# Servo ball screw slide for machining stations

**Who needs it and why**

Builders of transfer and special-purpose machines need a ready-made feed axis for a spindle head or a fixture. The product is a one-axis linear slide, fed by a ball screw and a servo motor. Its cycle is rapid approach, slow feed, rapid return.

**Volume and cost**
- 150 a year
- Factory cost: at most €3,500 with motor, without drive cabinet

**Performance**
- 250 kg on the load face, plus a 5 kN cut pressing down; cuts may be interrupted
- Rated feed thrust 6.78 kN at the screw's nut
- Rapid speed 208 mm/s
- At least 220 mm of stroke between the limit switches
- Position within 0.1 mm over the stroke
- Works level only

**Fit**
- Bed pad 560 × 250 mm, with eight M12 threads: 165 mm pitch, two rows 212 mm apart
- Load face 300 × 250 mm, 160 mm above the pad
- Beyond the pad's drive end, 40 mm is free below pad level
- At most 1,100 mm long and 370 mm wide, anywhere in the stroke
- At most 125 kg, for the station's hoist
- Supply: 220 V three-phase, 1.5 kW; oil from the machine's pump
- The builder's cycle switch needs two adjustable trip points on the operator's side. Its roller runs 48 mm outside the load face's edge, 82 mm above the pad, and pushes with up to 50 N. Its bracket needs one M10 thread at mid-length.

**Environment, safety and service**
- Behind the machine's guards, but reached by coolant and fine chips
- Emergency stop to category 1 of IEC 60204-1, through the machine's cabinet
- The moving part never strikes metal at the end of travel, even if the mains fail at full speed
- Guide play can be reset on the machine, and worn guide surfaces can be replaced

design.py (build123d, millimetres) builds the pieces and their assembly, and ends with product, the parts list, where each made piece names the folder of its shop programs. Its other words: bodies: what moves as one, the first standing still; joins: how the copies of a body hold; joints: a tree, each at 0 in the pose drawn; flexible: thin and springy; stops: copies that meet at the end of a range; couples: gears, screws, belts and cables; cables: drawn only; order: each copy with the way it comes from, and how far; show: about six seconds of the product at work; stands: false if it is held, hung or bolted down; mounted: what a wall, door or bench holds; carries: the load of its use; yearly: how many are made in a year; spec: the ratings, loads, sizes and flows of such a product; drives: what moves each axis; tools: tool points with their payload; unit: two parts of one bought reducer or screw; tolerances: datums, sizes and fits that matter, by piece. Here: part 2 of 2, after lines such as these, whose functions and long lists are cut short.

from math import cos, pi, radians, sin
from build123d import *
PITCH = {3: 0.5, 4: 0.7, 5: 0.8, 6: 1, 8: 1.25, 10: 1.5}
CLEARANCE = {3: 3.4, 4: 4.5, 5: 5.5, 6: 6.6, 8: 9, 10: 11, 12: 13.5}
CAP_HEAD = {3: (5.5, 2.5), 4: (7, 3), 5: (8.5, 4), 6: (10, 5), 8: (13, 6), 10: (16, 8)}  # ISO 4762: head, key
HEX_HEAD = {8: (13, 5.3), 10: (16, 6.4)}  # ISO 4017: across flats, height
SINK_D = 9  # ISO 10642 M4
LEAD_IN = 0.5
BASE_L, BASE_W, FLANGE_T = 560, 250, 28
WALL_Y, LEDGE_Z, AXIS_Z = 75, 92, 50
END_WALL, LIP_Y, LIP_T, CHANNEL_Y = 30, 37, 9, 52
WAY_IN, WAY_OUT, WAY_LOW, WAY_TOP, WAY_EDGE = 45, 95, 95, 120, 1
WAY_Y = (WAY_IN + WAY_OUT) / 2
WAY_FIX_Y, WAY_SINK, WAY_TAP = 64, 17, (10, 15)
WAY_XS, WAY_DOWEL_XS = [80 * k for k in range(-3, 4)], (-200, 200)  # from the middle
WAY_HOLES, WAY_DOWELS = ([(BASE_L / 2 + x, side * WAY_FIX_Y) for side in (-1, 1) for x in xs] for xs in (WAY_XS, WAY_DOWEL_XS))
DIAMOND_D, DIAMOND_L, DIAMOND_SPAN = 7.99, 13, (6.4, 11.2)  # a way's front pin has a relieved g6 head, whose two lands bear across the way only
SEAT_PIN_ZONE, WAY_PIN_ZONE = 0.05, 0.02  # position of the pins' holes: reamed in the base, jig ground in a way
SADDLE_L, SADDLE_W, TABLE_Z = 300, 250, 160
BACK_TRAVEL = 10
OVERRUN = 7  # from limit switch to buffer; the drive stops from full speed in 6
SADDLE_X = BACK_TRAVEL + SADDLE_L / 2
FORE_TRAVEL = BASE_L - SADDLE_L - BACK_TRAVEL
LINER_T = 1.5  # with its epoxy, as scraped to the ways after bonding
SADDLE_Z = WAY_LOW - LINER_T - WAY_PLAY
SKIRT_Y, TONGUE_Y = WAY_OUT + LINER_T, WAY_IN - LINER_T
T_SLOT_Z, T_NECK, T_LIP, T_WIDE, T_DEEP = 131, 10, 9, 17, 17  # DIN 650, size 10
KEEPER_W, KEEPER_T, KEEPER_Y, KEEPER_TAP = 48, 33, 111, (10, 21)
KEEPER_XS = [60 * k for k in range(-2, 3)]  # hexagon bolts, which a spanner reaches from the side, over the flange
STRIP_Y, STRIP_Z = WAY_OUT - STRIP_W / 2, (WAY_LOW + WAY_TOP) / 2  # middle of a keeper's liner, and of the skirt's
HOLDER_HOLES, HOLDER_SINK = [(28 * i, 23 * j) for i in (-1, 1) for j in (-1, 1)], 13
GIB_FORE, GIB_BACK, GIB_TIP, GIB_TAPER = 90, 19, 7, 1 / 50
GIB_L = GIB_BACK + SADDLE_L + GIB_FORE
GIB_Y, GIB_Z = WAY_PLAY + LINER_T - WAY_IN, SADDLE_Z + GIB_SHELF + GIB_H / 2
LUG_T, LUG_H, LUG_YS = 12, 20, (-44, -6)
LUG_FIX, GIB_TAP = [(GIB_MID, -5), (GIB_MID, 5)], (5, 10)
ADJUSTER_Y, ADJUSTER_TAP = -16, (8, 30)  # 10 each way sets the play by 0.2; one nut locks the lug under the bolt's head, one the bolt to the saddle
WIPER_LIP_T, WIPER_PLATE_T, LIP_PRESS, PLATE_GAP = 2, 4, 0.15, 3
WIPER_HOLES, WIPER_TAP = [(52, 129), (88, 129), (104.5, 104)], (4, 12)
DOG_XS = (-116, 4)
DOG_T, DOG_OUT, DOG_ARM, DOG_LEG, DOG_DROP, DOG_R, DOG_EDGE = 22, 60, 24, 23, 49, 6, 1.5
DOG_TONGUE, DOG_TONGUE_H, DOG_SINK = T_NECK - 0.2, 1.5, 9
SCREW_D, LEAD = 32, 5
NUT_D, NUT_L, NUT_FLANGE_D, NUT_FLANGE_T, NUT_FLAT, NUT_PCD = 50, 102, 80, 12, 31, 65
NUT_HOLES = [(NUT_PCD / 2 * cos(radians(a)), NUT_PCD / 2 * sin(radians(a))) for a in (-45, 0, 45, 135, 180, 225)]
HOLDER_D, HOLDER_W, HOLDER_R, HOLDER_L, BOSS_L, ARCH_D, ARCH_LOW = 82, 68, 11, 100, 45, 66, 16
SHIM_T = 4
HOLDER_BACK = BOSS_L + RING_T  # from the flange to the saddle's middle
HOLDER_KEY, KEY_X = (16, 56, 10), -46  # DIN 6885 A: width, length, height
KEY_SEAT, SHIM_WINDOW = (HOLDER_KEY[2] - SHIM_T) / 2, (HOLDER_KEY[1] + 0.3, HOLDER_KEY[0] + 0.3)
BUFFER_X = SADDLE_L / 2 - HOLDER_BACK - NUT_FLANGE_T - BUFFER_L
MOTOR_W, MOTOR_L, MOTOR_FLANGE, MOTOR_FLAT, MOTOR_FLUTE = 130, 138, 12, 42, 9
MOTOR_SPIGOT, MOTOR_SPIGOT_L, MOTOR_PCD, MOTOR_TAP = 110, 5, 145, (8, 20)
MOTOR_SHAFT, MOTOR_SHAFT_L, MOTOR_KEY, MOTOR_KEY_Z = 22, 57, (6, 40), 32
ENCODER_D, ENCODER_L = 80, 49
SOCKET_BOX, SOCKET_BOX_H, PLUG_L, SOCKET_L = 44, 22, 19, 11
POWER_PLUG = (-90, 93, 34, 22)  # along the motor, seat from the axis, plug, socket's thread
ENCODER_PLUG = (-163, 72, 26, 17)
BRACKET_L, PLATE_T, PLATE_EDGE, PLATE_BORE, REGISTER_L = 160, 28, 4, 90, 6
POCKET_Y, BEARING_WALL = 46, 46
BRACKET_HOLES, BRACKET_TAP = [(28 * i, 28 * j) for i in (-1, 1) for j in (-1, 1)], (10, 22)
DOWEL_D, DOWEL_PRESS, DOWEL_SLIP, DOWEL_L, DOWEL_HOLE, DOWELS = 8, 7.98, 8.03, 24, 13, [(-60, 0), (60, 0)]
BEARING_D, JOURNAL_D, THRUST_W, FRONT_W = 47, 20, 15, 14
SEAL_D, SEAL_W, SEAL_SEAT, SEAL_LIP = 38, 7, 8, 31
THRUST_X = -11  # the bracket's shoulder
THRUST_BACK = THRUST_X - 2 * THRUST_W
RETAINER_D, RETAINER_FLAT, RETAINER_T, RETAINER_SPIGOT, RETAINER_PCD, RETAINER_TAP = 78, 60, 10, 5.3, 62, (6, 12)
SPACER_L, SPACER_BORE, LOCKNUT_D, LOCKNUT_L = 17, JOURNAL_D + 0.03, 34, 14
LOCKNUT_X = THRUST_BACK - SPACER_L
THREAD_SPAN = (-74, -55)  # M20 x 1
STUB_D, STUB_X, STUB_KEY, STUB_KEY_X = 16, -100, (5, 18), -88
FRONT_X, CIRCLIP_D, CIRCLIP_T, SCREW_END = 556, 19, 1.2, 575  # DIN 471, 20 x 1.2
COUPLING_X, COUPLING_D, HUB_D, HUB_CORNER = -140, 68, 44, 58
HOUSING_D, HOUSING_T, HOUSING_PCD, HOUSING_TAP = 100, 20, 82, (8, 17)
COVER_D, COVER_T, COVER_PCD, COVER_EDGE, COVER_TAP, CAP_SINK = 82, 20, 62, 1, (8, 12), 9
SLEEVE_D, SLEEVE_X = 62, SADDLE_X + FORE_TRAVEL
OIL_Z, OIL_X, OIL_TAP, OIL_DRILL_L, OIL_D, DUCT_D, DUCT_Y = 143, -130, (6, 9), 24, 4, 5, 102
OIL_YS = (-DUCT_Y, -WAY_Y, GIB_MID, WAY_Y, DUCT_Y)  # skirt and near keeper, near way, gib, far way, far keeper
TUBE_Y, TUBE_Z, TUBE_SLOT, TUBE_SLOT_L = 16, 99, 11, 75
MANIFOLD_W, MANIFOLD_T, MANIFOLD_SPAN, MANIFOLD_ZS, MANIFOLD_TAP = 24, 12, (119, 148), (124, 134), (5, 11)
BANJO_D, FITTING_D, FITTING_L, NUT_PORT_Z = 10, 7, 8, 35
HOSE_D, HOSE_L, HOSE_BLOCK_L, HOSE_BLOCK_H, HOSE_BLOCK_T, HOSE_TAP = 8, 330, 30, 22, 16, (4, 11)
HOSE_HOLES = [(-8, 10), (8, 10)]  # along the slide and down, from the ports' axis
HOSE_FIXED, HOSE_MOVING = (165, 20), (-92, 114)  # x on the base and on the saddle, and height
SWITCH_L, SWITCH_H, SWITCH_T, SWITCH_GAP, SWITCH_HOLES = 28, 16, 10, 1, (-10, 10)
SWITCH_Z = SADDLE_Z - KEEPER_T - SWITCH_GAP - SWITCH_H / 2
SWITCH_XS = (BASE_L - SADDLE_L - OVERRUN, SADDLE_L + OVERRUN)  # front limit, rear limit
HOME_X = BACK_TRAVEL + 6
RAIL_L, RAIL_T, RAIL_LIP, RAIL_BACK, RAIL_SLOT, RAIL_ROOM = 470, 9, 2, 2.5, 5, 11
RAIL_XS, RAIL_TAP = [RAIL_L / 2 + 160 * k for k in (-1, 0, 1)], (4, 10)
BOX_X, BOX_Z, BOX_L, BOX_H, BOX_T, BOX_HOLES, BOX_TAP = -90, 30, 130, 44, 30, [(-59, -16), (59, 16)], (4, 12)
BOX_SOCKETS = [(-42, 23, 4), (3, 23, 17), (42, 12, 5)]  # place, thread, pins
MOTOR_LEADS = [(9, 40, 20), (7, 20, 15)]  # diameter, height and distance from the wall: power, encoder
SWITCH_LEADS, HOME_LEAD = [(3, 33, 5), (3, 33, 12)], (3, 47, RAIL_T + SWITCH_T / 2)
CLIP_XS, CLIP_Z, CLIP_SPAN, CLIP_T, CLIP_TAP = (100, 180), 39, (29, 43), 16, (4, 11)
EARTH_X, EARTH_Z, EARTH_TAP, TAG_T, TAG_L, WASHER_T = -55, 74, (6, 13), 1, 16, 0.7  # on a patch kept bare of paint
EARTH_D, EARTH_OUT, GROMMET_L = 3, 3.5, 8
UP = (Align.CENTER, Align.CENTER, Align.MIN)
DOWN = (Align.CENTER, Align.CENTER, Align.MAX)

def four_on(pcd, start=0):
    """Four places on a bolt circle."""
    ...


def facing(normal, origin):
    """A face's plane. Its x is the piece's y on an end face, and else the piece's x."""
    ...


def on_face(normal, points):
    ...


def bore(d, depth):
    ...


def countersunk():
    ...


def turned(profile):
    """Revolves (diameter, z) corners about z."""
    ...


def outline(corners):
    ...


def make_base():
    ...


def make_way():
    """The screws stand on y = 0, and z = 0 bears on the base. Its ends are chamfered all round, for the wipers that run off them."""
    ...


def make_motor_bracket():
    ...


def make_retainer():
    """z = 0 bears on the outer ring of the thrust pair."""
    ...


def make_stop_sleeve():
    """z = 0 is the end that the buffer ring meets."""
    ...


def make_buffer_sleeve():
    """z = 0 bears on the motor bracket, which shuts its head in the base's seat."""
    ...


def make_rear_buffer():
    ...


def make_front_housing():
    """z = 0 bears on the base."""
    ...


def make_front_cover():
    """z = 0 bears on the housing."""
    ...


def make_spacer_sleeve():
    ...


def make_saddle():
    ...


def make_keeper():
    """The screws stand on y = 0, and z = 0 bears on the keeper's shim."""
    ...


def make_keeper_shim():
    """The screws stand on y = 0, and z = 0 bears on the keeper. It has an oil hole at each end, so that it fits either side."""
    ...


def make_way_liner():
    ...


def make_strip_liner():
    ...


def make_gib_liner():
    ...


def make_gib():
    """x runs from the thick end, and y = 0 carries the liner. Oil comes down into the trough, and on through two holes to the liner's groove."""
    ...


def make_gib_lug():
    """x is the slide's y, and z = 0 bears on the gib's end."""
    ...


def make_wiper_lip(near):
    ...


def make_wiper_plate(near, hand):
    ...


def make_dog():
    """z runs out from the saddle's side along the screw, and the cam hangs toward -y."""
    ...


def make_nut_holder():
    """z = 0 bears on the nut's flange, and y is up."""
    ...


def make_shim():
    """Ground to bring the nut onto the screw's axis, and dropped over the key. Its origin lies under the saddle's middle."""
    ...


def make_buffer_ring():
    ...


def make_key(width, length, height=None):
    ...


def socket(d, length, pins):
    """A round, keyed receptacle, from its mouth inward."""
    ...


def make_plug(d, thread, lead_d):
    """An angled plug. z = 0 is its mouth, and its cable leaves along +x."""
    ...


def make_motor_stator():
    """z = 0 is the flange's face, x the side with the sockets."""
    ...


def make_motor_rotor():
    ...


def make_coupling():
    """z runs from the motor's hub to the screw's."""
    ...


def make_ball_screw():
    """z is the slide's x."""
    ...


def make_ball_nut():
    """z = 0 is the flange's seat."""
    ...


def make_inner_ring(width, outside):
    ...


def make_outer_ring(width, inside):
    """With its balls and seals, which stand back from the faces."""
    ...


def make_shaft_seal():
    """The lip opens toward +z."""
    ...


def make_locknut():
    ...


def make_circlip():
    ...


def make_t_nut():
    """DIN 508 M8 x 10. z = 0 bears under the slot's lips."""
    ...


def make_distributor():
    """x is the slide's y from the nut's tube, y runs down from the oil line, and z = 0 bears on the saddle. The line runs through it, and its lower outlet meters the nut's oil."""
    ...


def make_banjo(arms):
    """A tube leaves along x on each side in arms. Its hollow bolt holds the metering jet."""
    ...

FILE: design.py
def make_hose_block():
    """Its two ports lie along x, y is down, and z = 0 is its seat."""
    with BuildPart() as block:
        with Locations((0, HOSE_HOLES[0][1] / 2)):
            Box(HOSE_BLOCK_L, HOSE_BLOCK_H, HOSE_BLOCK_T, align=UP)
        with BuildSketch(Plane.YZ):
            with Locations((0, HOSE_BLOCK_T / 2)):
                RegularPolygon(5, 6, major_radius=False)
        extrude(amount=HOSE_BLOCK_L / 2 + FITTING_L, both=True)
        with Locations((0, 0, HOSE_BLOCK_T / 2)):
            Cylinder(1.5, HOSE_BLOCK_L + 2 * FITTING_L, rotation=(0, 90, 0), mode=Mode.SUBTRACT)
        with Locations([(x, y, HOSE_BLOCK_T) for x, y in HOSE_HOLES]):
            bore(CLEARANCE[4], HOSE_BLOCK_T)
    return block.part


def make_switch_rail():
    """z = 0 bears on the wall."""
    with BuildPart() as rail:
        with BuildSketch(Plane.YZ):
            Rectangle(SWITCH_H, RAIL_T, align=UP[1:])
            with Locations((0, RAIL_BACK)):
                Rectangle(RAIL_ROOM, RAIL_T - RAIL_BACK - RAIL_LIP, align=UP[1:], mode=Mode.SUBTRACT)
                Rectangle(RAIL_SLOT, RAIL_T, align=UP[1:], mode=Mode.SUBTRACT)
        extrude(amount=RAIL_L)
        with Locations([(x, 0, RAIL_BACK) for x in RAIL_XS]):
            Cylinder(SINK_D / 2 + 0.25, RAIL_T, align=UP, mode=Mode.SUBTRACT)
            countersunk()
    return rail.part


def make_rail_nut():
    """z = 0 bears under the rail's lips."""
    with BuildPart() as nut:
        Box(SWITCH_L, RAIL_ROOM - 0.4, 4, align=DOWN)
        with Locations([(x, 0) for x in SWITCH_HOLES]):
            Hole(1.5)
    return nut.part


def make_switch():
    """z = 0 bears on the rail, and it senses toward -y."""
    with BuildPart() as switch:
        with BuildSketch():
            RectangleRounded(SWITCH_L, SWITCH_H, 2)
            with Locations([(x, 0) for x in SWITCH_HOLES]):
                Circle(CLEARANCE[3] / 2, mode=Mode.SUBTRACT)
        extrude(amount=SWITCH_T)
    return switch.part


def make_connector_box():
    """The cabinet's three cables end here: power, encoder and switches."""
    with BuildPart() as box:
        with BuildSketch():
            RectangleRounded(BOX_L, BOX_H, 3)
            with Locations(BOX_HOLES):
                Circle(CLEARANCE[4] / 2, mode=Mode.SUBTRACT)
        extrude(amount=BOX_T)
        for x, d, pins in BOX_SOCKETS:
            with Locations((x, 0, BOX_T + SOCKET_L)):
                socket(d, SOCKET_L, pins)
        ends = [((way, 0, 0), (way * (BOX_L / 2 + GROMMET_L), BOX_Z - z, out), d) for way, leads in ((-1, MOTOR_LEADS), (1, [*SWITCH_LEADS, HOME_LEAD])) for d, z, out in leads]
        for normal, mouth, d in [*ends, ((0, -1, 0), (0, -BOX_H / 2 - GROMMET_L, EARTH_OUT), EARTH_D)]:  # a grommet grips each cable
            with on_face(normal, [mouth]):
                Cylinder(d / 2 + 1.5, GROMMET_L + 3, align=DOWN)
                bore(d, GROMMET_L)
    return box.part


def make_clip():
    low, high = CLIP_SPAN
    with BuildPart() as clip:
        with Locations((0, CLIP_Z - (low + high) / 2)):
            Box(10, high - low, CLIP_T, align=UP)
        Hole(CLEARANCE[4] / 2)
        for d, z, out in SWITCH_LEADS:
            with Locations((0, CLIP_Z - z, out)):
                Cylinder(d / 2, 10, rotation=(0, 90, 0), mode=Mode.SUBTRACT)
    return clip.part


def make_earth_tag():
    with BuildPart() as tag:
        Cylinder(6, TAG_T, align=UP)
        Box(TAG_L, 4, TAG_T, align=(Align.MAX, Align.CENTER, Align.MIN))
        with Locations((-TAG_L, 0)):
            Box(7, 4, 4, align=(Align.MIN, Align.CENTER, Align.MIN))
        Hole(3.2)
    return tag.part


def make_lock_washer():
    with BuildPart() as washer:
        Cylinder(5.5, WASHER_T, align=UP)
        Hole(3.2)
        with PolarLocations(5.5, 12):
            Box(2, 0.8, WASHER_T, align=UP, mode=Mode.SUBTRACT)
    return washer.part


def make_cap_screw(size, length):
    head, key = CAP_HEAD[size]
    with BuildPart() as screw:
        tip = 0.12 * min(size, 5)
        turned([(0, -length), (size - 2 * tip, -length), (size, tip - length), (size, 0), (head, 0), (head, 0.9 * size), (head - 0.2 * size, size), (0, size)])
        with BuildSketch(Plane.XY.offset(size)):
            RegularPolygon(key / 2, 6, major_radius=False)
        extrude(amount=-0.55 * size, mode=Mode.SUBTRACT)
    return screw.part


def make_flat_screw(length):
    with BuildPart() as screw:
        turned([(0, -length), (3.2, -length), (4, 0.4 - length), (4, -2.48), (8.96, 0), (0, 0)])
        with BuildSketch():
            RegularPolygon(1.25, 6, major_radius=False)
        extrude(amount=-1.8, mode=Mode.SUBTRACT)
    return screw.part


def make_hex_bolt(size, length):
    """ISO 4017, threaded up to its head."""
    flats, head = HEX_HEAD[size]
    with BuildPart() as bolt:
        turned([(0, -length), (size - 1.2, -length), (size, 0.6 - length), (size, 0), (1.2 * flats, 0), (1.2 * flats, head - 1), (flats, head), (0, head)])
        with BuildSketch(Plane.XY.offset(-length)):
            RegularPolygon(flats / 2, 6, major_radius=False)
        extrude(amount=length + head, mode=Mode.INTERSECT)
    return bolt.part


def make_thin_nut():
    """ISO 4035 M8."""
    with BuildPart() as nut:
        turned([(8, 0), (13, 0), (15.6, 1), (15.6, 3), (13, 4), (8, 4)])
        with BuildSketch():
            RegularPolygon(6.5, 6, major_radius=False)
        extrude(amount=4, mode=Mode.INTERSECT)
    return nut.part


def make_dowel():
    with BuildPart() as dowel:
        Cylinder(DOWEL_D / 2, DOWEL_L, align=UP)
        chamfer(dowel.edges().filter_by(GeomType.CIRCLE), 0.8)
    return dowel.part


def make_diamond_pin():
    """z = 0 is the end of its shank, and its lands look along y."""
    x, y = (span / 2 for span in DIAMOND_SPAN)
    with BuildPart() as pin:
        Cylinder(DOWEL_D / 2, DOWEL_L - DIAMOND_L, align=UP)
        chamfer(pin.edges().sort_by(Axis.Z)[0], LEAD_IN)
        with BuildSketch(Plane.XY.offset(DOWEL_L)):
            add(outline([(x, 0), (0, y), (-x, 0), (0, -y)]))
            Circle(DIAMOND_D / 2, mode=Mode.INTERSECT)
        extrude(amount=-DIAMOND_L)
        chamfer(pin.faces().sort_by(Axis.Z)[-1].edges().filter_by(GeomType.CIRCLE), LEAD_IN)
    return pin.part


# ---------------------------------------------------------------- assembly

SADDLE_REAR, SADDLE_FRONT = SADDLE_X - SADDLE_L / 2, SADDLE_X + SADDLE_L / 2
NUT_X, GIB_X, CAP_X = SADDLE_X - HOLDER_BACK, SADDLE_REAR - GIB_BACK, BASE_L + HOUSING_T
WIPER_T = WIPER_LIP_T + WIPER_PLATE_T
FOOT_Z = MOTOR_W / 2 - AXIS_Z  # the motor hangs this far below the foot


def spot(x, y, z):
    """A place whose height is given from the foot."""
    return [x, y, FOOT_Z + z]


def upright(x, y, z, turn=0):
    return Location(spot(x, y, z), (0, 0, turn))


def fore(x, y=0, z=AXIS_Z):
    """A piece whose z points to the front cap, and whose y is up."""
    return facing((1, 0, 0), spot(x, y, z)).location


def aft(x, y=0, z=AXIS_Z):
    """A piece whose z points to the motor, and whose y is down."""
    return facing((-1, 0, 0), spot(x, y, z)).location


def under(x, y, z):
    return facing((0, 0, -1), spot(x, y, z)).location


def near_side(x, y, z):
    return facing((0, -1, 0), spot(x, y, z)).location


def far_side(x, y, z):
    return facing((0, 1, 0), spot(x, y, z)).location


def far_wall(x, z, out=0):
    return far_side(x, WALL_Y + out, z)


def on_motor(plug, turn):
    return far_wall(plug[0] - BRACKET_L, AXIS_Z, plug[1] - WALL_Y) * Rot(0, 0, turn)


def wiper_at(way, side, out, turned_over=False):
    """At the saddle's front (way 1) or rear end, on the far (side 1) or near way."""
    at = spot(SADDLE_X + way * (SADDLE_L / 2 + out), side * WAY_Y, WAY_TOP)
    flip = -way if turned_over else way
    return Plane(at, x_dir=(0, flip, 0), z_dir=(flip, 0, 0)).location


if __name__ == "__main__":
    cap = {size: make_cap_screw(*size) for size in [(3, 16), (4, 25), (4, 40), (5, 20), (6, 12), (6, 20), (8, 20), (8, 25), (8, 30), (8, 65), (10, 65), (10, 70), (10, 90)]}
    wiper_screw, rail_screw, keeper_screw = make_flat_screw(16), make_flat_screw(10), make_hex_bolt(10, 50)
    keeper, way_liner, strip_liner, dog, t_nut = make_keeper(), make_way_liner(), make_strip_liner(), make_dog(), make_t_nut()
    near_lip, far_lip = make_wiper_lip(True), make_wiper_lip(False)
    thrust_inner, thrust_outer, seal = make_inner_ring(THRUST_W, 31), make_outer_ring(THRUST_W, 31), make_shaft_seal()
    way, dowel, oil_tee, hose_block, thin_nut = make_way(), make_dowel(), make_banjo([-1, 1]), make_hose_block(), make_thin_nut()
    switch, rail_nut, clip, diamond_pin = make_switch(), make_rail_nut(), make_clip(), make_diamond_pin()
    keeper_shim = make_keeper_shim()
    hose_ends = [HOSE_FIXED, (SADDLE_X + HOSE_MOVING[0], HOSE_MOVING[1])]
    dog_xs = [SADDLE_X + x for x in DOG_XS]
    keeper_xs = [SADDLE_X + x for x in KEEPER_XS]
    assembly = Compound(children=[
        upright(0, 0, 0) * make_base(),  # Base-1
        *[upright(BASE_L / 2, side * WAY_FIX_Y, WAY_LOW, turn) * way for side, turn in ((-1, 180), (1, 0))],  # Way
        *[under(x, y, WAY_SINK) * cap[10, 90] for x, y in WAY_HOLES],  # Way screw
        upright(0, 0, AXIS_Z) * make_motor_bracket(),  # Motor bracket-1
        *[aft(DOWEL_L / 2, y, AXIS_Z + z) * dowel for y, z in DOWELS],  # Dowel
        *[upright(x, y, WAY_LOW - DOWEL_L / 2) * dowel for x, y in WAY_DOWELS[::2]],  # Dowel
        *[upright(x, y, WAY_LOW - DOWEL_L / 2) * diamond_pin for x, y in WAY_DOWELS[1::2]],  # Diamond pin
        *[aft(-BEARING_WALL, y, AXIS_Z + z) * cap[10, 65] for y, z in BRACKET_HOLES],  # Bracket screw
        fore(0) * make_buffer_sleeve(),  # Buffer sleeve-1
        fore(BUFFER_X) * make_rear_buffer(),  # Rear buffer-1
        aft(THRUST_X + SEAL_SEAT) * seal,  # Shaft seal-1
        fore(THRUST_BACK - SEAL_SEAT) * seal,  # Shaft seal-2
        *[aft(THRUST_X - k * THRUST_W) * thrust_outer for k in (0, 1)],  # Thrust outer ring
        *[aft(THRUST_X - k * THRUST_W) * thrust_inner for k in (0, 1)],  # Thrust inner ring
        aft(THRUST_BACK) * make_retainer(),  # Retainer-1
        *[aft(THRUST_BACK - RETAINER_SPIGOT - RETAINER_T, y, AXIS_Z + z) * cap[6, 20] for y, z in four_on(RETAINER_PCD)],  # Retainer screw
        aft(THRUST_BACK) * make_spacer_sleeve(),  # Spacer sleeve-1
        aft(LOCKNUT_X) * make_locknut(),  # Locknut-1
        fore(0) * make_ball_screw(),  # Ball screw-1
        upright(STUB_KEY_X, 0, AXIS_Z + STUB_D / 2 - 0.6 * STUB_KEY[0]) * make_key(*STUB_KEY),  # Screw key-1
        fore(COUPLING_X) * make_coupling(),  # Coupling-1
        fore(-BRACKET_L) * make_motor_stator(),  # Motor stator-1
        fore(-BRACKET_L) * make_motor_rotor(),  # Motor rotor-1
        upright(MOTOR_KEY_Z - BRACKET_L, 0, AXIS_Z + MOTOR_SHAFT / 2 - 0.6 * MOTOR_KEY[0]) * make_key(*MOTOR_KEY),  # Motor key-1
        *[aft(-BRACKET_L - MOTOR_FLANGE, y, AXIS_Z + z) * cap[8, 30] for y, z in four_on(MOTOR_PCD, 45)],  # Motor screw
        fore(SLEEVE_X) * make_stop_sleeve(),  # Stop sleeve-1
        fore(BASE_L) * make_front_housing(),  # Front housing-1
        *[fore(CAP_X - CAP_SINK, y, AXIS_Z + z) * cap[8, 25] for y, z in four_on(HOUSING_PCD, 45)],  # Housing screw
        fore(FRONT_X) * make_outer_ring(FRONT_W, 28.6),  # Front outer ring-1
        fore(FRONT_X) * make_inner_ring(FRONT_W, 28.6),  # Front inner ring-1
        fore(FRONT_X + FRONT_W) * make_circlip(),  # Circlip-1
        fore(CAP_X) * make_front_cover(),  # Front cover-1
        *[fore(CAP_X + COVER_T - CAP_SINK, y, AXIS_Z + z) * cap[8, 20] for y, z in four_on(COVER_PCD)],  # Cover screw
        upright(SADDLE_X, 0, SADDLE_Z) * make_saddle(),  # Saddle-1
        *[upright(SADDLE_X, side * KEEPER_Y, SADDLE_Z, turn) * keeper for side, turn in ((-1, 180), (1, 0))],  # Keeper
        *[upright(SADDLE_X, side * KEEPER_Y, SADDLE_Z, turn) * keeper_shim for side, turn in ((-1, 180), (1, 0))],  # Keeper shim
        *[under(x, side * KEEPER_Y, SADDLE_Z - KEEPER_T) * keeper_screw for side in (-1, 1) for x in keeper_xs],  # Keeper screw
        *[under(SADDLE_X, side * WAY_Y, WAY_TOP + LINER_T) * way_liner for side in (-1, 1)],  # Way liner
        *[upright(SADDLE_X, side * STRIP_Y, SADDLE_Z) * strip_liner for side in (-1, 1)],  # Strip liner
        far_side(SADDLE_X, -SKIRT_Y, STRIP_Z) * strip_liner,  # Strip liner-3
        upright(GIB_X, GIB_Y, GIB_Z) * make_gib(),  # Gib-1
        near_side(SADDLE_X, GIB_Y, GIB_Z) * make_gib_liner(),  # Gib liner-1
        aft(GIB_X, 0, GIB_Z) * make_gib_lug(),  # Gib lug-1
        *[aft(GIB_X - LUG_T, y, GIB_Z + z) * cap[5, 20] for y, z in LUG_FIX],  # Lug screw
        aft(GIB_X - LUG_T, ADJUSTER_Y, GIB_Z) * make_hex_bolt(8, 50),  # Gib screw-1
        fore(GIB_X, ADJUSTER_Y, GIB_Z) * thin_nut,  # Gib nut-1
        aft(SADDLE_REAR, ADJUSTER_Y, GIB_Z) * thin_nut,  # Gib nut-2
        wiper_at(1, -1, WIPER_LIP_T, True) * near_lip,  # Near wiper lip-1
        wiper_at(-1, -1, 0) * near_lip,  # Near wiper lip-2
        wiper_at(1, 1, 0) * far_lip,  # Far wiper lip-1
        wiper_at(-1, 1, WIPER_LIP_T, True) * far_lip,  # Far wiper lip-2
        wiper_at(1, -1, WIPER_LIP_T) * make_wiper_plate(True, -1),  # Near front wiper plate-1
        wiper_at(-1, -1, WIPER_LIP_T) * make_wiper_plate(True, 1),  # Near rear wiper plate-1
        wiper_at(1, 1, WIPER_LIP_T) * make_wiper_plate(False, 1),  # Far front wiper plate-1
        wiper_at(-1, 1, WIPER_LIP_T) * make_wiper_plate(False, -1),  # Far rear wiper plate-1
        *[fore(SADDLE_FRONT + WIPER_T, side * y, z) * wiper_screw for side in (-1, 1) for y, z in WIPER_HOLES],  # Wiper screw
        *[aft(SADDLE_REAR - WIPER_T, side * y, z) * wiper_screw for side in (-1, 1) for y, z in WIPER_HOLES],  # Wiper screw
        *[near_side(x, -SADDLE_W / 2, T_SLOT_Z) * dog for x in dog_xs],  # Dog
        *[near_side(x, T_LIP - SADDLE_W / 2, T_SLOT_Z) * t_nut for x in dog_xs],  # T-nut
        *[near_side(x, DOG_SINK - DOG_OUT - SADDLE_W / 2, T_SLOT_Z) * cap[8, 65] for x in dog_xs],  # Dog screw
        fore(NUT_X) * make_ball_nut(),  # Ball nut-1
        fore(NUT_X) * make_nut_holder(),  # Nut holder-1
        *[aft(NUT_X - NUT_FLANGE_T, y, AXIS_Z + z) * cap[8, 25] for y, z in NUT_HOLES],  # Flange screw
        fore(NUT_X + BOSS_L) * make_buffer_ring(),  # Buffer ring-1
        upright(SADDLE_X, 0, SADDLE_Z - SHIM_T) * make_shim(),  # Shim-1
        upright(SADDLE_X + KEY_X, 0, SADDLE_Z - SHIM_T - KEY_SEAT, 90) * make_key(*HOLDER_KEY),  # Holder key-1
        *[upright(SADDLE_X + x, y, TABLE_Z - HOLDER_SINK) * cap[10, 70] for x, y in HOLDER_HOLES],  # Holder screw
        aft(SADDLE_REAR, TUBE_Y, OIL_Z) * make_distributor(),  # Oil distributor-1
        *[aft(SADDLE_REAR - MANIFOLD_T, TUBE_Y, z) * cap[5, 20] for z in MANIFOLD_ZS],  # Distributor screw
        aft(SADDLE_REAR, OIL_YS[0], OIL_Z) * make_banjo([1]),  # Banjo-1
        *[aft(SADDLE_REAR, y, OIL_Z) * oil_tee for y in OIL_YS[1:]],  # Oil tee
        *[far_side(x, SADDLE_W / 2, z) * hose_block for x, z in hose_ends],  # Hose block
        *[far_side(x + dx, SADDLE_W / 2 + HOSE_BLOCK_T, z - down) * cap[4, 25] for x, z in hose_ends for dx, down in HOSE_HOLES],  # Hose block screw
        far_wall(0, SWITCH_Z) * make_switch_rail(),  # Switch rail-1
        *[far_wall(x, SWITCH_Z, RAIL_BACK) * rail_screw for x in RAIL_XS],  # Rail screw
        *[far_wall(x, SWITCH_Z, RAIL_T - RAIL_LIP) * rail_nut for x in (HOME_X, *SWITCH_XS)],  # Rail nut
        far_wall(HOME_X, SWITCH_Z, RAIL_T) * switch,  # Home switch-1
        *[far_wall(x, SWITCH_Z, RAIL_T) * switch for x in SWITCH_XS],  # Limit switch
        *[far_wall(x + dx, SWITCH_Z, RAIL_T + SWITCH_T) * cap[3, 16] for x in (HOME_X, *SWITCH_XS) for dx in SWITCH_HOLES],  # Switch screw
        far_wall(BOX_X, BOX_Z) * make_connector_box(),  # Connector box-1
        *[far_wall(BOX_X + dx, BOX_Z - down, BOX_T) * cap[4, 40] for dx, down in BOX_HOLES],  # Box screw
        *[far_wall(x, CLIP_Z) * clip for x in CLIP_XS],  # Lead clip
        *[far_wall(x, CLIP_Z, CLIP_T) * cap[4, 25] for x in CLIP_XS],  # Lead clip screw
        far_wall(EARTH_X, EARTH_Z) * make_earth_tag(),  # Earth tag-1
        far_wall(EARTH_X, EARTH_Z, TAG_T) * make_lock_washer(),  # Lock washer-1
        far_wall(EARTH_X, EARTH_Z, TAG_T + WASHER_T) * cap[6, 12],  # Earth screw-1
        on_motor(POWER_PLUG, 0) * make_plug(*POWER_PLUG[2:], MOTOR_LEADS[0][0]),  # Power plug-1
        on_motor(ENCODER_PLUG, 90) * make_plug(*ENCODER_PLUG[2:], MOTOR_LEADS[1][0]),  # Encoder plug-1
    ])


def copies(name, count, first=1):
    return [f"{name}-{k}" for k in range(first, first + count)]


def put(names, way, travel):
    return {"put": [names] if isinstance(names, str) else names, "from": way, "travel": travel}


def made(folder, material, finish):
    return {"folder": folder, "material": material, "finish": finish}


def screw(standard):
    return {"bought": standard, "finish": "blackened steel"}


def cable(body, d, finish, points):
    return {"d": d, "finish": finish, "through": [[body, spot(x, y, z), way] for x, y, z, way in points]}


def thread(male, d, pitch, start, end):
    return [{"male": male, "d": d, "pitch": pitch, "from": [0, 0, start], "to": [0, 0, end]}]


FORE, AFT, FAR, NEAR, ABOVE, BELOW = [1, 0, 0], [-1, 0, 0], [0, 1, 0], [0, -1, 0], [0, 0, 1], [0, 0, -1]
MOTOR = "AC servo motor, 130 frame, 220 V 2 kW 7.5 A, 7.7 N m at 2500 rpm, with 2500-line encoder and thermal protector"
BALL_SCREW = "ball screw 32 x 5 C7 with finished ends and flanged double nut"
THRUST_BEARING = "ball screw support bearing 20TAC47, 20 x 47 x 15"
FRONT_BEARING = "ball bearing 6204-2RS, 20 x 47 x 14, sealed and greased for life"
SWITCH = {"bought": "inductive proximity switch 28 x 16 x 10, 24 V PNP, 2 mm range", "finish": "yellow plastic", "material": "PBT-GF30", "grams": 15}
BOX_REAR, BOX_FRONT, BOX_TOP = BOX_X - BOX_L / 2, BOX_X + BOX_L / 2, BOX_Z + BOX_H / 2
(POWER_D, POWER_Z, POWER_OUT), (SIGNAL_D, SIGNAL_Z, SIGNAL_OUT), (LEAD_D, LEAD_Z, LEAD_OUT) = *MOTOR_LEADS, HOME_LEAD
TUBE_X, HOSE_Y, HOSE_X = SADDLE_REAR - MANIFOLD_T / 2, (SADDLE_W + HOSE_BLOCK_T) / 2, SADDLE_X + HOSE_MOVING[0]
HOSE_PORT, HOSE_R = HOSE_BLOCK_L / 2 + FITTING_L, (HOSE_MOVING[1] - HOSE_FIXED[1]) / 2
HOSE_BEND = (HOSE_L - pi * HOSE_R + HOSE_FIXED[0] + HOSE_X) / 2 + HOSE_PORT  # where both straight runs meet the loop
OIL_LINE = sorted([(TUBE_Y, MANIFOLD_W / 2 + FITTING_L), *[(y, BANJO_D / 2 + FITTING_L) for y in OIL_YS]])  # each fitting's place, and its arms' reach
KEEPER_DROP = 18  # its bolts' tips then pass under the saddle, and their heads over the flange
POWER_X, SIGNAL_X = POWER_PLUG[0] - BRACKET_L, ENCODER_PLUG[0] - BRACKET_L
WORK_END = FORE_TRAVEL - OVERRUN - 3  # short of the limit switch
SCREW_SHIFT = SCREW_END - (BASE_L - END_WALL) + 2  # the screw is lowered this far behind its place

product = {
    "name": "BS250 servo ball screw slide on box ways, 300 saddle on a 560 base",
    "yearly": 150,
    "pieces": {
        "Base": made("base", "cast iron", "#ff7a08 paint"),  # foot and seats are masked and stay bare
        "Way": made("way", "steel C45", "#ff7a08 paint"),  # 52 HRC; the ground faces are masked and stay bare
        "Motor bracket": made("motor_bracket", "cast iron", "#262626 paint"),
        "Retainer": made("retainer", "steel C45", "blackened steel"),
        "Spacer sleeve": made("spacer_sleeve", "steel C45", "steel"),

        "Stop sleeve": made("stop_sleeve", "structural steel S355", "#b4b46a paint"),
        "Buffer sleeve": made("buffer_sleeve", "structural steel S355", "blackened steel"),
        "Rear buffer": made("rear_buffer", "TPU", "#d9b25a plastic"),
        "Front housing": made("front_housing", "steel C45", "blackened steel"),
        "Front cover": made("front_cover", "steel C45", "blackened steel"),
        "Saddle": made("saddle", "cast iron", "steel"),  # bright machined iron, as is the gib
        "Keeper": made("keeper", "steel C45", "cast iron"),
        "Keeper shim": made("keeper_shim", "brass", "brass"),  # laminated sheet, 0.05 a foil
        "Way liner": made("way_liner", "PTFE", "#3f7f78 plastic"),  # all liners are bronze-filled tape with an etched back, scraped after bonding
        "Strip liner": made("strip_liner", "PTFE", "#3f7f78 plastic"),
        "Gib liner": made("gib_liner", "PTFE", "#3f7f78 plastic"),
        "Gib": made("gib", "cast iron", "steel"),
        "Gib lug": made("gib_lug", "steel C45", "blackened steel"),
        "Near wiper lip": made("near_wiper_lip", "rubber NBR", "black rubber"),
        "Far wiper lip": made("far_wiper_lip", "rubber NBR", "black rubber"),
        "Near front wiper plate": made("near_front_wiper_plate", "mild steel S235", "blackened steel"),
        "Near rear wiper plate": made("near_rear_wiper_plate", "mild steel S235", "blackened steel"),
        "Far front wiper plate": made("far_front_wiper_plate", "mild steel S235", "blackened steel"),
        "Far rear wiper plate": made("far_rear_wiper_plate", "mild steel S235", "blackened steel"),
        "Dog": made("dog", "steel C45", "blackened steel"),
        "Nut holder": made("nut_holder", "steel C45", "blackened steel"),
        "Shim": made("shim", "mild steel S235", "steel"),
        "Buffer ring": made("buffer_ring", "TPU", "#d9b25a plastic"),
        "Motor stator": {"bought": MOTOR, "finish": "#1e1e1e paint", "material": "aluminium", "grams": 5800, "threads": [
            {"male": True, "d": d, "pitch": 1, "from": [seat, 0, z], "to": [seat + SOCKET_L, 0, z]} for z, seat, _, d in (POWER_PLUG, ENCODER_PLUG)]},
        "Motor rotor": {"bought": MOTOR, "finish": "steel", "material": "steel", "grams": 2500},
        "Coupling": {"bought": "disc coupling 68 x 64 with keyed clamp hubs 22 and 16, 60 N m", "finish": "aluminium", "material": "aluminium", "grams": 400},
        "Ball screw": {"bought": BALL_SCREW, "finish": "steel", "material": "hardened shaft steel", "grams": 3400, "threads": thread(True, JOURNAL_D, 1, *THREAD_SPAN)},
        "Ball nut": {"bought": BALL_SCREW, "finish": "steel", "material": "case-hardening steel 16MnCr5", "grams": 1100},
        "Thrust outer ring": {"bought": THRUST_BEARING, "finish": "steel", "material": "bearing steel 100Cr6", "grams": 85},
        "Thrust inner ring": {"bought": THRUST_BEARING, "finish": "steel", "material": "bearing steel 100Cr6", "grams": 50},
        "Front outer ring": {"bought": FRONT_BEARING, "finish": "steel", "material": "bearing steel 100Cr6", "grams": 75},
        "Front inner ring": {"bought": FRONT_BEARING, "finish": "steel", "material": "bearing steel 100Cr6", "grams": 35},
        "Shaft seal": {"bought": "radial shaft seal 28 x 38 x 7 NBR", "finish": "black rubber", "material": "rubber NBR", "grams": 6},
        "Locknut": {"bought": "precision locknut M20 x 1 with locking screws", "finish": "blackened steel", "material": "steel", "grams": 60, "threads": thread(False, JOURNAL_D, 1, 0, LOCKNUT_L)},
        "Circlip": {"bought": "circlip DIN 471 20 x 1.2", "finish": "blackened steel", "material": "spring steel", "grams": 1.3, "flexible": True},
        "Screw key": {"bought": "parallel key DIN 6885 A 5 x 5 x 18", "finish": "steel", "material": "steel C45", "grams": 3},
        "Motor key": {"bought": "parallel key DIN 6885 A 6 x 6 x 40", "finish": "steel", "material": "steel C45", "grams": 11},
        "Holder key": {"bought": "parallel key DIN 6885 A 16 x 10 x 56", "finish": "steel", "material": "steel C45", "grams": 66},
        "T-nut": {"bought": "T-slot nut DIN 508 M8 x 10", "finish": "blackened steel", "material": "steel C45", "grams": 13, "threads": thread(False, 8, 1.25, -6, 6)},
        "Oil distributor": {"bought": "oil distributor for 4 mm tube, through line and one metered outlet", "finish": "brass", "material": "brass", "grams": 65},
        "Banjo": {"bought": "metering banjo fitting M6 for 4 mm tube", "finish": "brass", "material": "brass", "grams": 9, "threads": thread(True, 6, 1, 0, -6)},
        "Oil tee": {"bought": "metering banjo tee M6 for 4 mm tube", "finish": "brass", "material": "brass", "grams": 11, "threads": thread(True, 6, 1, 0, -6)},
        "Hose block": {"bought": "two-way oil junction block with M8 x 1 unions", "finish": "aluminium", "material": "aluminium", "grams": 30},
        "Limit switch": SWITCH,
        "Home switch": SWITCH,
        "Switch rail": {"bought": "sensor rail 16 x 9, 470 long", "finish": "aluminium", "material": "aluminium", "grams": 105},
        "Rail nut": {"bought": "sliding nut for sensor rail, 2 x M3", "finish": "zinc steel", "material": "steel", "grams": 9, "threads": [
            {"male": False, "d": 3, "pitch": PITCH[3], "from": [x, 0, 0], "to": [x, 0, -4]} for x in SWITCH_HOLES]},
        "Connector box": {"bought": "connector box IP65 with M23 power socket 30 A, M23 encoder socket and M12 sensor socket", "finish": "dark grey paint", "material": "aluminium", "grams": 290},
        "Power plug": {"bought": "angled servo power plug, 4 poles, 20 A", "finish": "#1e1e1e paint", "material": "aluminium", "grams": 55, "threads": thread(False, POWER_PLUG[3], 1, 0, SOCKET_L)},
        "Encoder plug": {"bought": "angled encoder plug, 17 poles", "finish": "#1e1e1e paint", "material": "aluminium", "grams": 35, "threads": thread(False, ENCODER_PLUG[3], 1, 0, SOCKET_L)},
        "Lead clip": {"bought": "twin cable clamp 3 + 3", "finish": "black plastic", "material": "PA6", "grams": 3},
        "Earth tag": {"bought": "ring terminal M6 for 2.5 mm2", "finish": "zinc steel", "material": "copper", "grams": 2},
        "Lock washer": {"bought": "toothed lock washer DIN 6797 A6", "finish": "zinc steel", "material": "spring steel", "grams": 0.3},
        "Dowel": {"bought": "ISO2338 8x24"},
        "Diamond pin": {"bought": "diamond locating pin 8 x 24, shank m6, head g6", "finish": "steel", "material": "bearing steel 100Cr6", "grams": 7.5},
        # Cap screws are class 12.9, hexagon bolts 10.9. Those that are never reset go in with thread locker.
        "Way screw": screw("ISO4762 M10x90"),
        "Bracket screw": screw("ISO4762 M10x65"),
        "Retainer screw": screw("ISO4762 M6x20"),
        "Motor screw": screw("ISO4762 M8x30"),
        "Housing screw": screw("ISO4762 M8x25"),
        "Cover screw": screw("ISO4762 M8x20"),
        "Keeper screw": screw("ISO4017 M10x50"),
        "Lug screw": screw("ISO4762 M5x20"),
        "Gib screw": screw("ISO4017 M8x50"),
        "Gib nut": screw("ISO4035 M8"),
        "Wiper screw": screw("ISO10642 M4x16"),
        "Dog screw": screw("ISO4762 M8x65"),
        "Flange screw": screw("ISO4762 M8x25"),
        "Holder screw": screw("ISO4762 M10x70"),
        "Distributor screw": screw("ISO4762 M5x20"),
        "Hose block screw": screw("ISO4762 M4x25"),
        "Rail screw": screw("ISO10642 M4x10"),
        "Switch screw": screw("ISO4762 M3x16"),
        "Box screw": screw("ISO4762 M4x40"),
        "Lead clip screw": screw("ISO4762 M4x25"),
        "Earth screw": {"bought": "ISO4762 M6x12"},
    },
    "tolerances": {
        "Base": {"features": [{"at": [x, y, WAY_LOW - DOWEL_HOLE / 2], "size": "H7", "position": SEAT_PIN_ZONE} for x, y in WAY_DOWELS]},
        "Way": {"features": [{"at": [x, 0, DOWEL_HOLE / 2], "size": "H6", "position": WAY_PIN_ZONE} for x in WAY_DOWEL_XS]},
    },
    "bodies": {
        "base": ["Base-1"],
        "saddle": [
            "Saddle-1", *copies("Keeper", 2), *copies("Keeper shim", 2), *copies("Keeper screw", 10), *copies("Way liner", 2), *copies("Strip liner", 3),
            "Gib-1", "Gib liner-1", "Gib lug-1", *copies("Lug screw", 2), "Gib screw-1", *copies("Gib nut", 2),
            *copies("Near wiper lip", 2), *copies("Far wiper lip", 2), *copies("Wiper screw", 12),
            "Near front wiper plate-1", "Near rear wiper plate-1", "Far front wiper plate-1", "Far rear wiper plate-1",
            *copies("Dog", 2), *copies("T-nut", 2), *copies("Dog screw", 2),
            "Ball nut-1", "Nut holder-1", *copies("Flange screw", 6), "Buffer ring-1", "Shim-1", "Holder key-1", *copies("Holder screw", 4),
            "Oil distributor-1", *copies("Distributor screw", 2), "Banjo-1", *copies("Oil tee", 4), "Hose block-2", *copies("Hose block screw", 2, 3),
        ],
        "screw": [
            "Ball screw-1", *copies("Thrust inner ring", 2), "Spacer sleeve-1", "Locknut-1", "Front inner ring-1", "Circlip-1",
            "Screw key-1", "Coupling-1", "Motor key-1", "Motor rotor-1",
        ],
    },
    "joins": [
        *[[pin, "Base-1", "press"] for pin in [*copies("Dowel", 4), *copies("Diamond pin", 2)]],
        ["Stop sleeve-1", "Base-1", "press"],
        ["Shaft seal-1", "Motor bracket-1", "press"],
        ["Shaft seal-2", "Retainer-1", "press"],
        ["Circlip-1", "Ball screw-1", "snap"],
        ["Coupling-1", "Ball screw-1", "clamp"],
        ["Coupling-1", "Motor rotor-1", "clamp"],
        ["Buffer ring-1", "Nut holder-1", "glue"],
        ["Rear buffer-1", "Buffer sleeve-1", "glue"],
        # The liners' backs are etched for epoxy.
        *[[name, "Saddle-1", "glue"] for name in [*copies("Way liner", 2), "Strip liner-3"]],
        *[[name, keeper, "glue"] for name, keeper in zip(copies("Strip liner", 2), copies("Keeper", 2))],
        ["Gib liner-1", "Gib-1", "glue"],
    ],
    "joints": [
        {"name": "feed", "type": "slide", "on": "base", "moves": "saddle", "at": spot(SADDLE_X, -WAY_Y, WAY_TOP), "axis": FORE, "range": [-BACK_TRAVEL, FORE_TRAVEL]},
        {"name": "screw", "type": "hinge", "on": "base", "moves": "screw", "at": spot(THRUST_X - THRUST_W, 0, AXIS_Z), "axis": FORE},
    ],
    # The limit switches end the stroke first. The buffers bear on 1000 and 880 mm2, so the drive's 14 kN limit squeezes them by about a quarter.
    # Both stand on the screw's axis and stop the nut itself, so no stop's load passes through the saddle.
    "stops": [
        {"joint": "feed", "at": -BACK_TRAVEL, "between": ["Ball nut-1", "Rear buffer-1"]},
        {"joint": "feed", "at": FORE_TRAVEL, "between": ["Buffer ring-1", "Stop sleeve-1"]},
    ],
    "couples": [{"follows": "screw", "drive": "feed", "ratio": -360 / LEAD, "between": ["Ball screw-1", "Ball nut-1"], "unit": True}],
    # 6 of the motor's 7.7 N m on a 5 mm lead at 90 %; the rest is for drag. The drive limits the peak to the nut's rating, and ramps up to rapid speed in 0.2 s, within the supply's 1.5 kW. With no holding brake it works level only, behind the machine's guards.
    "drives": [{"joint": "feed", "by": ["Motor stator-1", "Motor rotor-1"], "rated": 6780, "peak": 14000, "speed": 208, "brake": False}],
    "tools": [{"on": "Saddle-1", "at": spot(SADDLE_X, 0, TABLE_Z), "payload_kg": 250}],
    "carries": [{"on": ["Saddle-1"], "newtons": 7500}],  # the payload and a 5 kN cut
    # Supply, from the machine's cabinet to the connector box. The cabinet holds breaker, servo drive and braking resistor.
    # An emergency stop brakes the axis at the peak limit, within 6 mm, and then cuts the torque on two channels (stop category 1).
    # If the mains fail, the drive's dynamic brake shorts the windings, and stops it within about 14 mm.
    #   220 V 3-phase, 7.5 A, 12 A at the peak limit: drive -> M23 power socket -> shielded 4 x 1.5 mm2 cable -> power plug -> motor (U, V, W, earth)
    #   5 V, 0.2 A: drive -> M23 encoder socket -> shielded pairs -> encoder plug -> encoder (A, B, index, commutation)
    #   24 V, 10 mA: drive -> a spare pair of that cable -> thermal protector in the winding, which opens and stops the drive
    #   24 V, 0.1 A: control supply -> M12 socket -> a 3-core lead to each switch -> the drive's two overtravel inputs, and its home input (that edge, then the encoder's index)
    #   protective earth: power socket -> 2.5 mm2 wire -> earth screw on the bracket, whose bare seat is bolted to the base
    "cables": [
        cable("base", POWER_D, "orange rubber", [
            (POWER_X + POWER_PLUG[2], POWER_PLUG[1] + PLUG_L / 2, AXIS_Z, FORE), *[(x, WALL_Y + POWER_OUT, POWER_Z, FORE) for x in (BOX_REAR - GROMMET_L, BOX_REAR)]]),
        cable("base", SIGNAL_D, "black rubber", [
            (SIGNAL_X, ENCODER_PLUG[1] + PLUG_L / 2, AXIS_Z - ENCODER_PLUG[2], BELOW), (SIGNAL_X + 32, WALL_Y + 10, -6, FORE),
            *[(x, WALL_Y + SIGNAL_OUT, SIGNAL_Z, FORE) for x in (BOX_REAR - GROMMET_L, BOX_REAR)]]),
        *[cable("base", d, "black rubber", [(x - SWITCH_L / 2, WALL_Y + LEAD_OUT, LEAD_Z, AFT), (x - SWITCH_L / 2 - 40, WALL_Y + out, z, AFT), (BOX_FRONT, WALL_Y + out, z, AFT)])
          for x, (d, z, out) in zip(SWITCH_XS, SWITCH_LEADS)],
        cable("base", LEAD_D, "black rubber", [(x, WALL_Y + LEAD_OUT, LEAD_Z, AFT) for x in (HOME_X - SWITCH_L / 2, BOX_FRONT)]),
        cable("base", EARTH_D, "green plastic", [(EARTH_X - TAG_L, WALL_Y + 2, EARTH_Z, AFT), *[(BOX_X, WALL_Y + EARTH_OUT, z, BELOW) for z in (BOX_TOP + GROMMET_L, BOX_TOP)]]),
        # Oil: the machine's pump -> fixed block -> spring-guarded hose -> moving block -> the line along the saddle's rear face -> six metered points
        {"d": HOSE_D, "finish": "black rubber", "through": [
            *[["base", spot(x, HOSE_Y, HOSE_FIXED[1]), FORE] for x in (HOSE_FIXED[0] + HOSE_PORT, HOSE_BEND)],
            ["saddle", spot(HOSE_BEND + HOSE_R, HOSE_Y, HOSE_FIXED[1] + HOSE_R), ABOVE],
            *[["saddle", spot(x, HOSE_Y, HOSE_MOVING[1]), AFT] for x in (HOSE_BEND, HOSE_X + HOSE_PORT)]]},
        cable("saddle", OIL_D, "white plastic", [
            (TUBE_X, sum(OIL_LINE[-1]), OIL_Z, FAR), (SADDLE_REAR + 10, HOSE_Y, OIL_Z - 11, [0.7, 0, -0.7]), (HOSE_X - HOSE_PORT, HOSE_Y, HOSE_MOVING[1], FORE)]),
        *[cable("saddle", OIL_D, "white plastic", [(TUBE_X, y0 + arm0, OIL_Z, FAR), (TUBE_X, y1 - arm1, OIL_Z, FAR)]) for (y0, arm0), (y1, arm1) in zip(OIL_LINE, OIL_LINE[1:])],
        cable("saddle", OIL_D, "white plastic", [
            (TUBE_X, TUBE_Y, MANIFOLD_SPAN[0] - FITTING_L, BELOW), (TUBE_X + 3 * OIL_D, TUBE_Y, TUBE_Z, FORE), (SADDLE_REAR + 25, TUBE_Y, TUBE_Z, FORE),
            (NUT_X - NUT_FLANGE_T / 2 - FITTING_L, TUBE_Y, AXIS_Z + NUT_PORT_Z, FORE)]),
    ],
    "order": [
        {"put": ["Base-1"]},
        put(copies("Dowel", 2), AFT, 20),
        put([*copies("Dowel", 2, 3), *copies("Diamond pin", 2)], ABOVE, 20),
        put(copies("Way", 2), ABOVE, 30),
        put(copies("Way screw", 14), BELOW, 110),
        # The nut's oil tube is fitted on the bench, and trails aft.
        {"group": "feed screw", "steps": [
            {"put": ["Ball screw-1", "Ball nut-1"]},
            put("Nut holder-1", FORE, 490),
            put(copies("Flange screw", 6), AFT, 40),
            put("Buffer ring-1", FORE, 450),
            put("Holder key-1", ABOVE, 20),
        ]},
        {"put": ["@feed screw"], "path": [[-SCREW_SHIFT, 0, 0], [0, 0, 120]]},
        put("Stop sleeve-1", FORE, 180),
        put("Front housing-1", FORE, 40),
        put(copies("Housing screw", 4), FORE, 40),
        put(["Front outer ring-1", "Front inner ring-1"], FORE, 40),
        put("Circlip-1", FORE, 20),
        put("Front cover-1", FORE, 20),
        put(copies("Cover screw", 4), FORE, 40),
        {"group": "rear stop", "steps": [{"put": ["Buffer sleeve-1"]}, put("Rear buffer-1", FORE, 20)]},
        put("@rear stop", AFT, 190),
        {"group": "bracket", "steps": [{"put": ["Motor bracket-1"]}, put("Shaft seal-1", AFT, 180)]},
        put("@bracket", AFT, 130),
        *[{"put": [name], "path": [[-70, 0, 0], [0, 0, 3 * z]]} for name, (_, z) in zip(copies("Bracket screw", 4), BRACKET_HOLES)],
        put(["Thrust outer ring-1", "Thrust inner ring-1"], AFT, 170),
        put(["Thrust outer ring-2", "Thrust inner ring-2"], AFT, 170),
        put("Spacer sleeve-1", AFT, 140),
        {"group": "retainer", "steps": [{"put": ["Retainer-1"]}, put("Shaft seal-2", FORE, 20)]},
        put("@retainer", AFT, 140),
        put(copies("Retainer screw", 4), AFT, 140),
        put("Locknut-1", AFT, 120),
        # The screw now lies in both its bearings. The holder's top is gauged against the ways, and the shim ground to suit.
        put("Shim-1", ABOVE, 40),
        {"group": "gib", "steps": [{"put": ["Gib-1"]}, put("Gib liner-1", NEAR, 10)]},
        {"group": "adjuster", "steps": [{"put": ["Gib lug-1"]}, put("Gib screw-1", AFT, 55), put("Gib nut-1", FORE, 45), put("Gib nut-2", FORE, 30)]},
        {"group": "saddle", "steps": [
            {"put": ["Saddle-1"]},
            put(copies("Way liner", 2), BELOW, 40),
            {"put": ["Strip liner-3"], "path": [[0, 10, 0], [0, 0, -40]]},
            put("@gib", AFT, GIB_L + 10),
            put("@adjuster", AFT, 40),
            put(copies("Lug screw", 2), AFT, 30),
        ]},
        # The saddle is lowered over the ways' chamfers with its gib drawn back. Each keeper goes in from the side with its shim and bolts in place.
        put("@saddle", ABOVE, 80),
        *[{"group": f"keeper {k}", "steps": [{"put": [f"Keeper-{k}"]}, put(f"Keeper shim-{k}", ABOVE, 10), put(f"Strip liner-{k}", ABOVE, 10), put(copies("Keeper screw", 5, 5 * k - 4), BELOW, 60)]} for k in (1, 2)],
        *[{"put": [f"@keeper {k}"], "path": [[0, 0, -KEEPER_DROP], [0, side * 60, 0]]} for k, side in ((1, -1), (2, 1))],
        # With the gib set, the holder is tightened last, at the motor end, where the thrust pair centres the nut.
        put(copies("Holder screw", 4), ABOVE, 90),
        put(["Near wiper lip-1", "Far wiper lip-1"], FORE, 300),
        put(["Near front wiper plate-1", "Far front wiper plate-1"], FORE, 300),
        put(copies("Wiper screw", 6), FORE, 30),
        put(["Near wiper lip-2", "Far wiper lip-2"], AFT, 60),
        put(["Near rear wiper plate-1", "Far rear wiper plate-1"], AFT, 60),
        put(copies("Wiper screw", 6, 7), AFT, 30),
        # The nut's tube comes out of its slot behind the saddle, and is joined there in the open.
        put(["Oil distributor-1", "Banjo-1", *copies("Oil tee", 4)], AFT, 30),
        put(copies("Distributor screw", 2), AFT, 40),
        put("Switch rail-1", FORE, BASE_L + 10),
        put(copies("Rail screw", 3), FAR, 60),
        *[put(name, FORE, BASE_L + 10) for name in copies("Rail nut", 3)],
        put(["Home switch-1", *copies("Limit switch", 2), *copies("Lead clip", 2), "Connector box-1", "Earth tag-1"], FAR, 60),
        put("Lock washer-1", FAR, 60),
        put([*copies("Switch screw", 6), *copies("Lead clip screw", 2), *copies("Box screw", 2), "Earth screw-1"], FAR, 60),
        put(copies("Hose block", 2), FAR, 20),
        put(copies("Hose block screw", 4), FAR, 40),
        put("Screw key-1", ABOVE, 60),
        # The motor's hub lies inside the plate, so it is clamped on the bench. The screw's hub is clamped through the open top.
        {"group": "motor", "steps": [{"put": ["Motor stator-1", "Motor rotor-1"]}, put("Motor key-1", ABOVE, 20), put("Coupling-1", FORE, 50)]},
        put("@motor", AFT, 100),
        put(copies("Motor screw", 4), AFT, 165),
        put(["Power plug-1", "Encoder plug-1"], FAR, 30),
        put("T-nut-2", AFT, 190),
        put("T-nut-1", AFT, 70),
        put(copies("Dog", 2), NEAR, 20),
        put(copies("Dog screw", 2), NEAR, 80),
    ],
    # Rapid approach, working feed, dwell, rapid return
    "show": [
        {"move": {"feed": 180}, "seconds": 1.5},
        {"move": {"feed": WORK_END}, "seconds": 2.2, "steady": True},
        {"move": {"feed": WORK_END}, "seconds": 0.3},
        {"move": {"feed": 0}, "seconds": 2},
    ],
    "stands": False,
    "mounted": ["Base-1"],
    "spec": {
        "size": [BRACKET_L + MOTOR_L + ENCODER_L + CAP_X + COVER_T, SADDLE_W + DOG_OUT + HOSE_BLOCK_T, FOOT_Z + TABLE_Z],
        "grams": 113000,
        "volts": 220,
        "watts": 1500,
        "mates": [["Motor bracket-1", "PCD 145"]],
        "loads": [{"joint": "feed", "newtons": 6780}],
    },
}
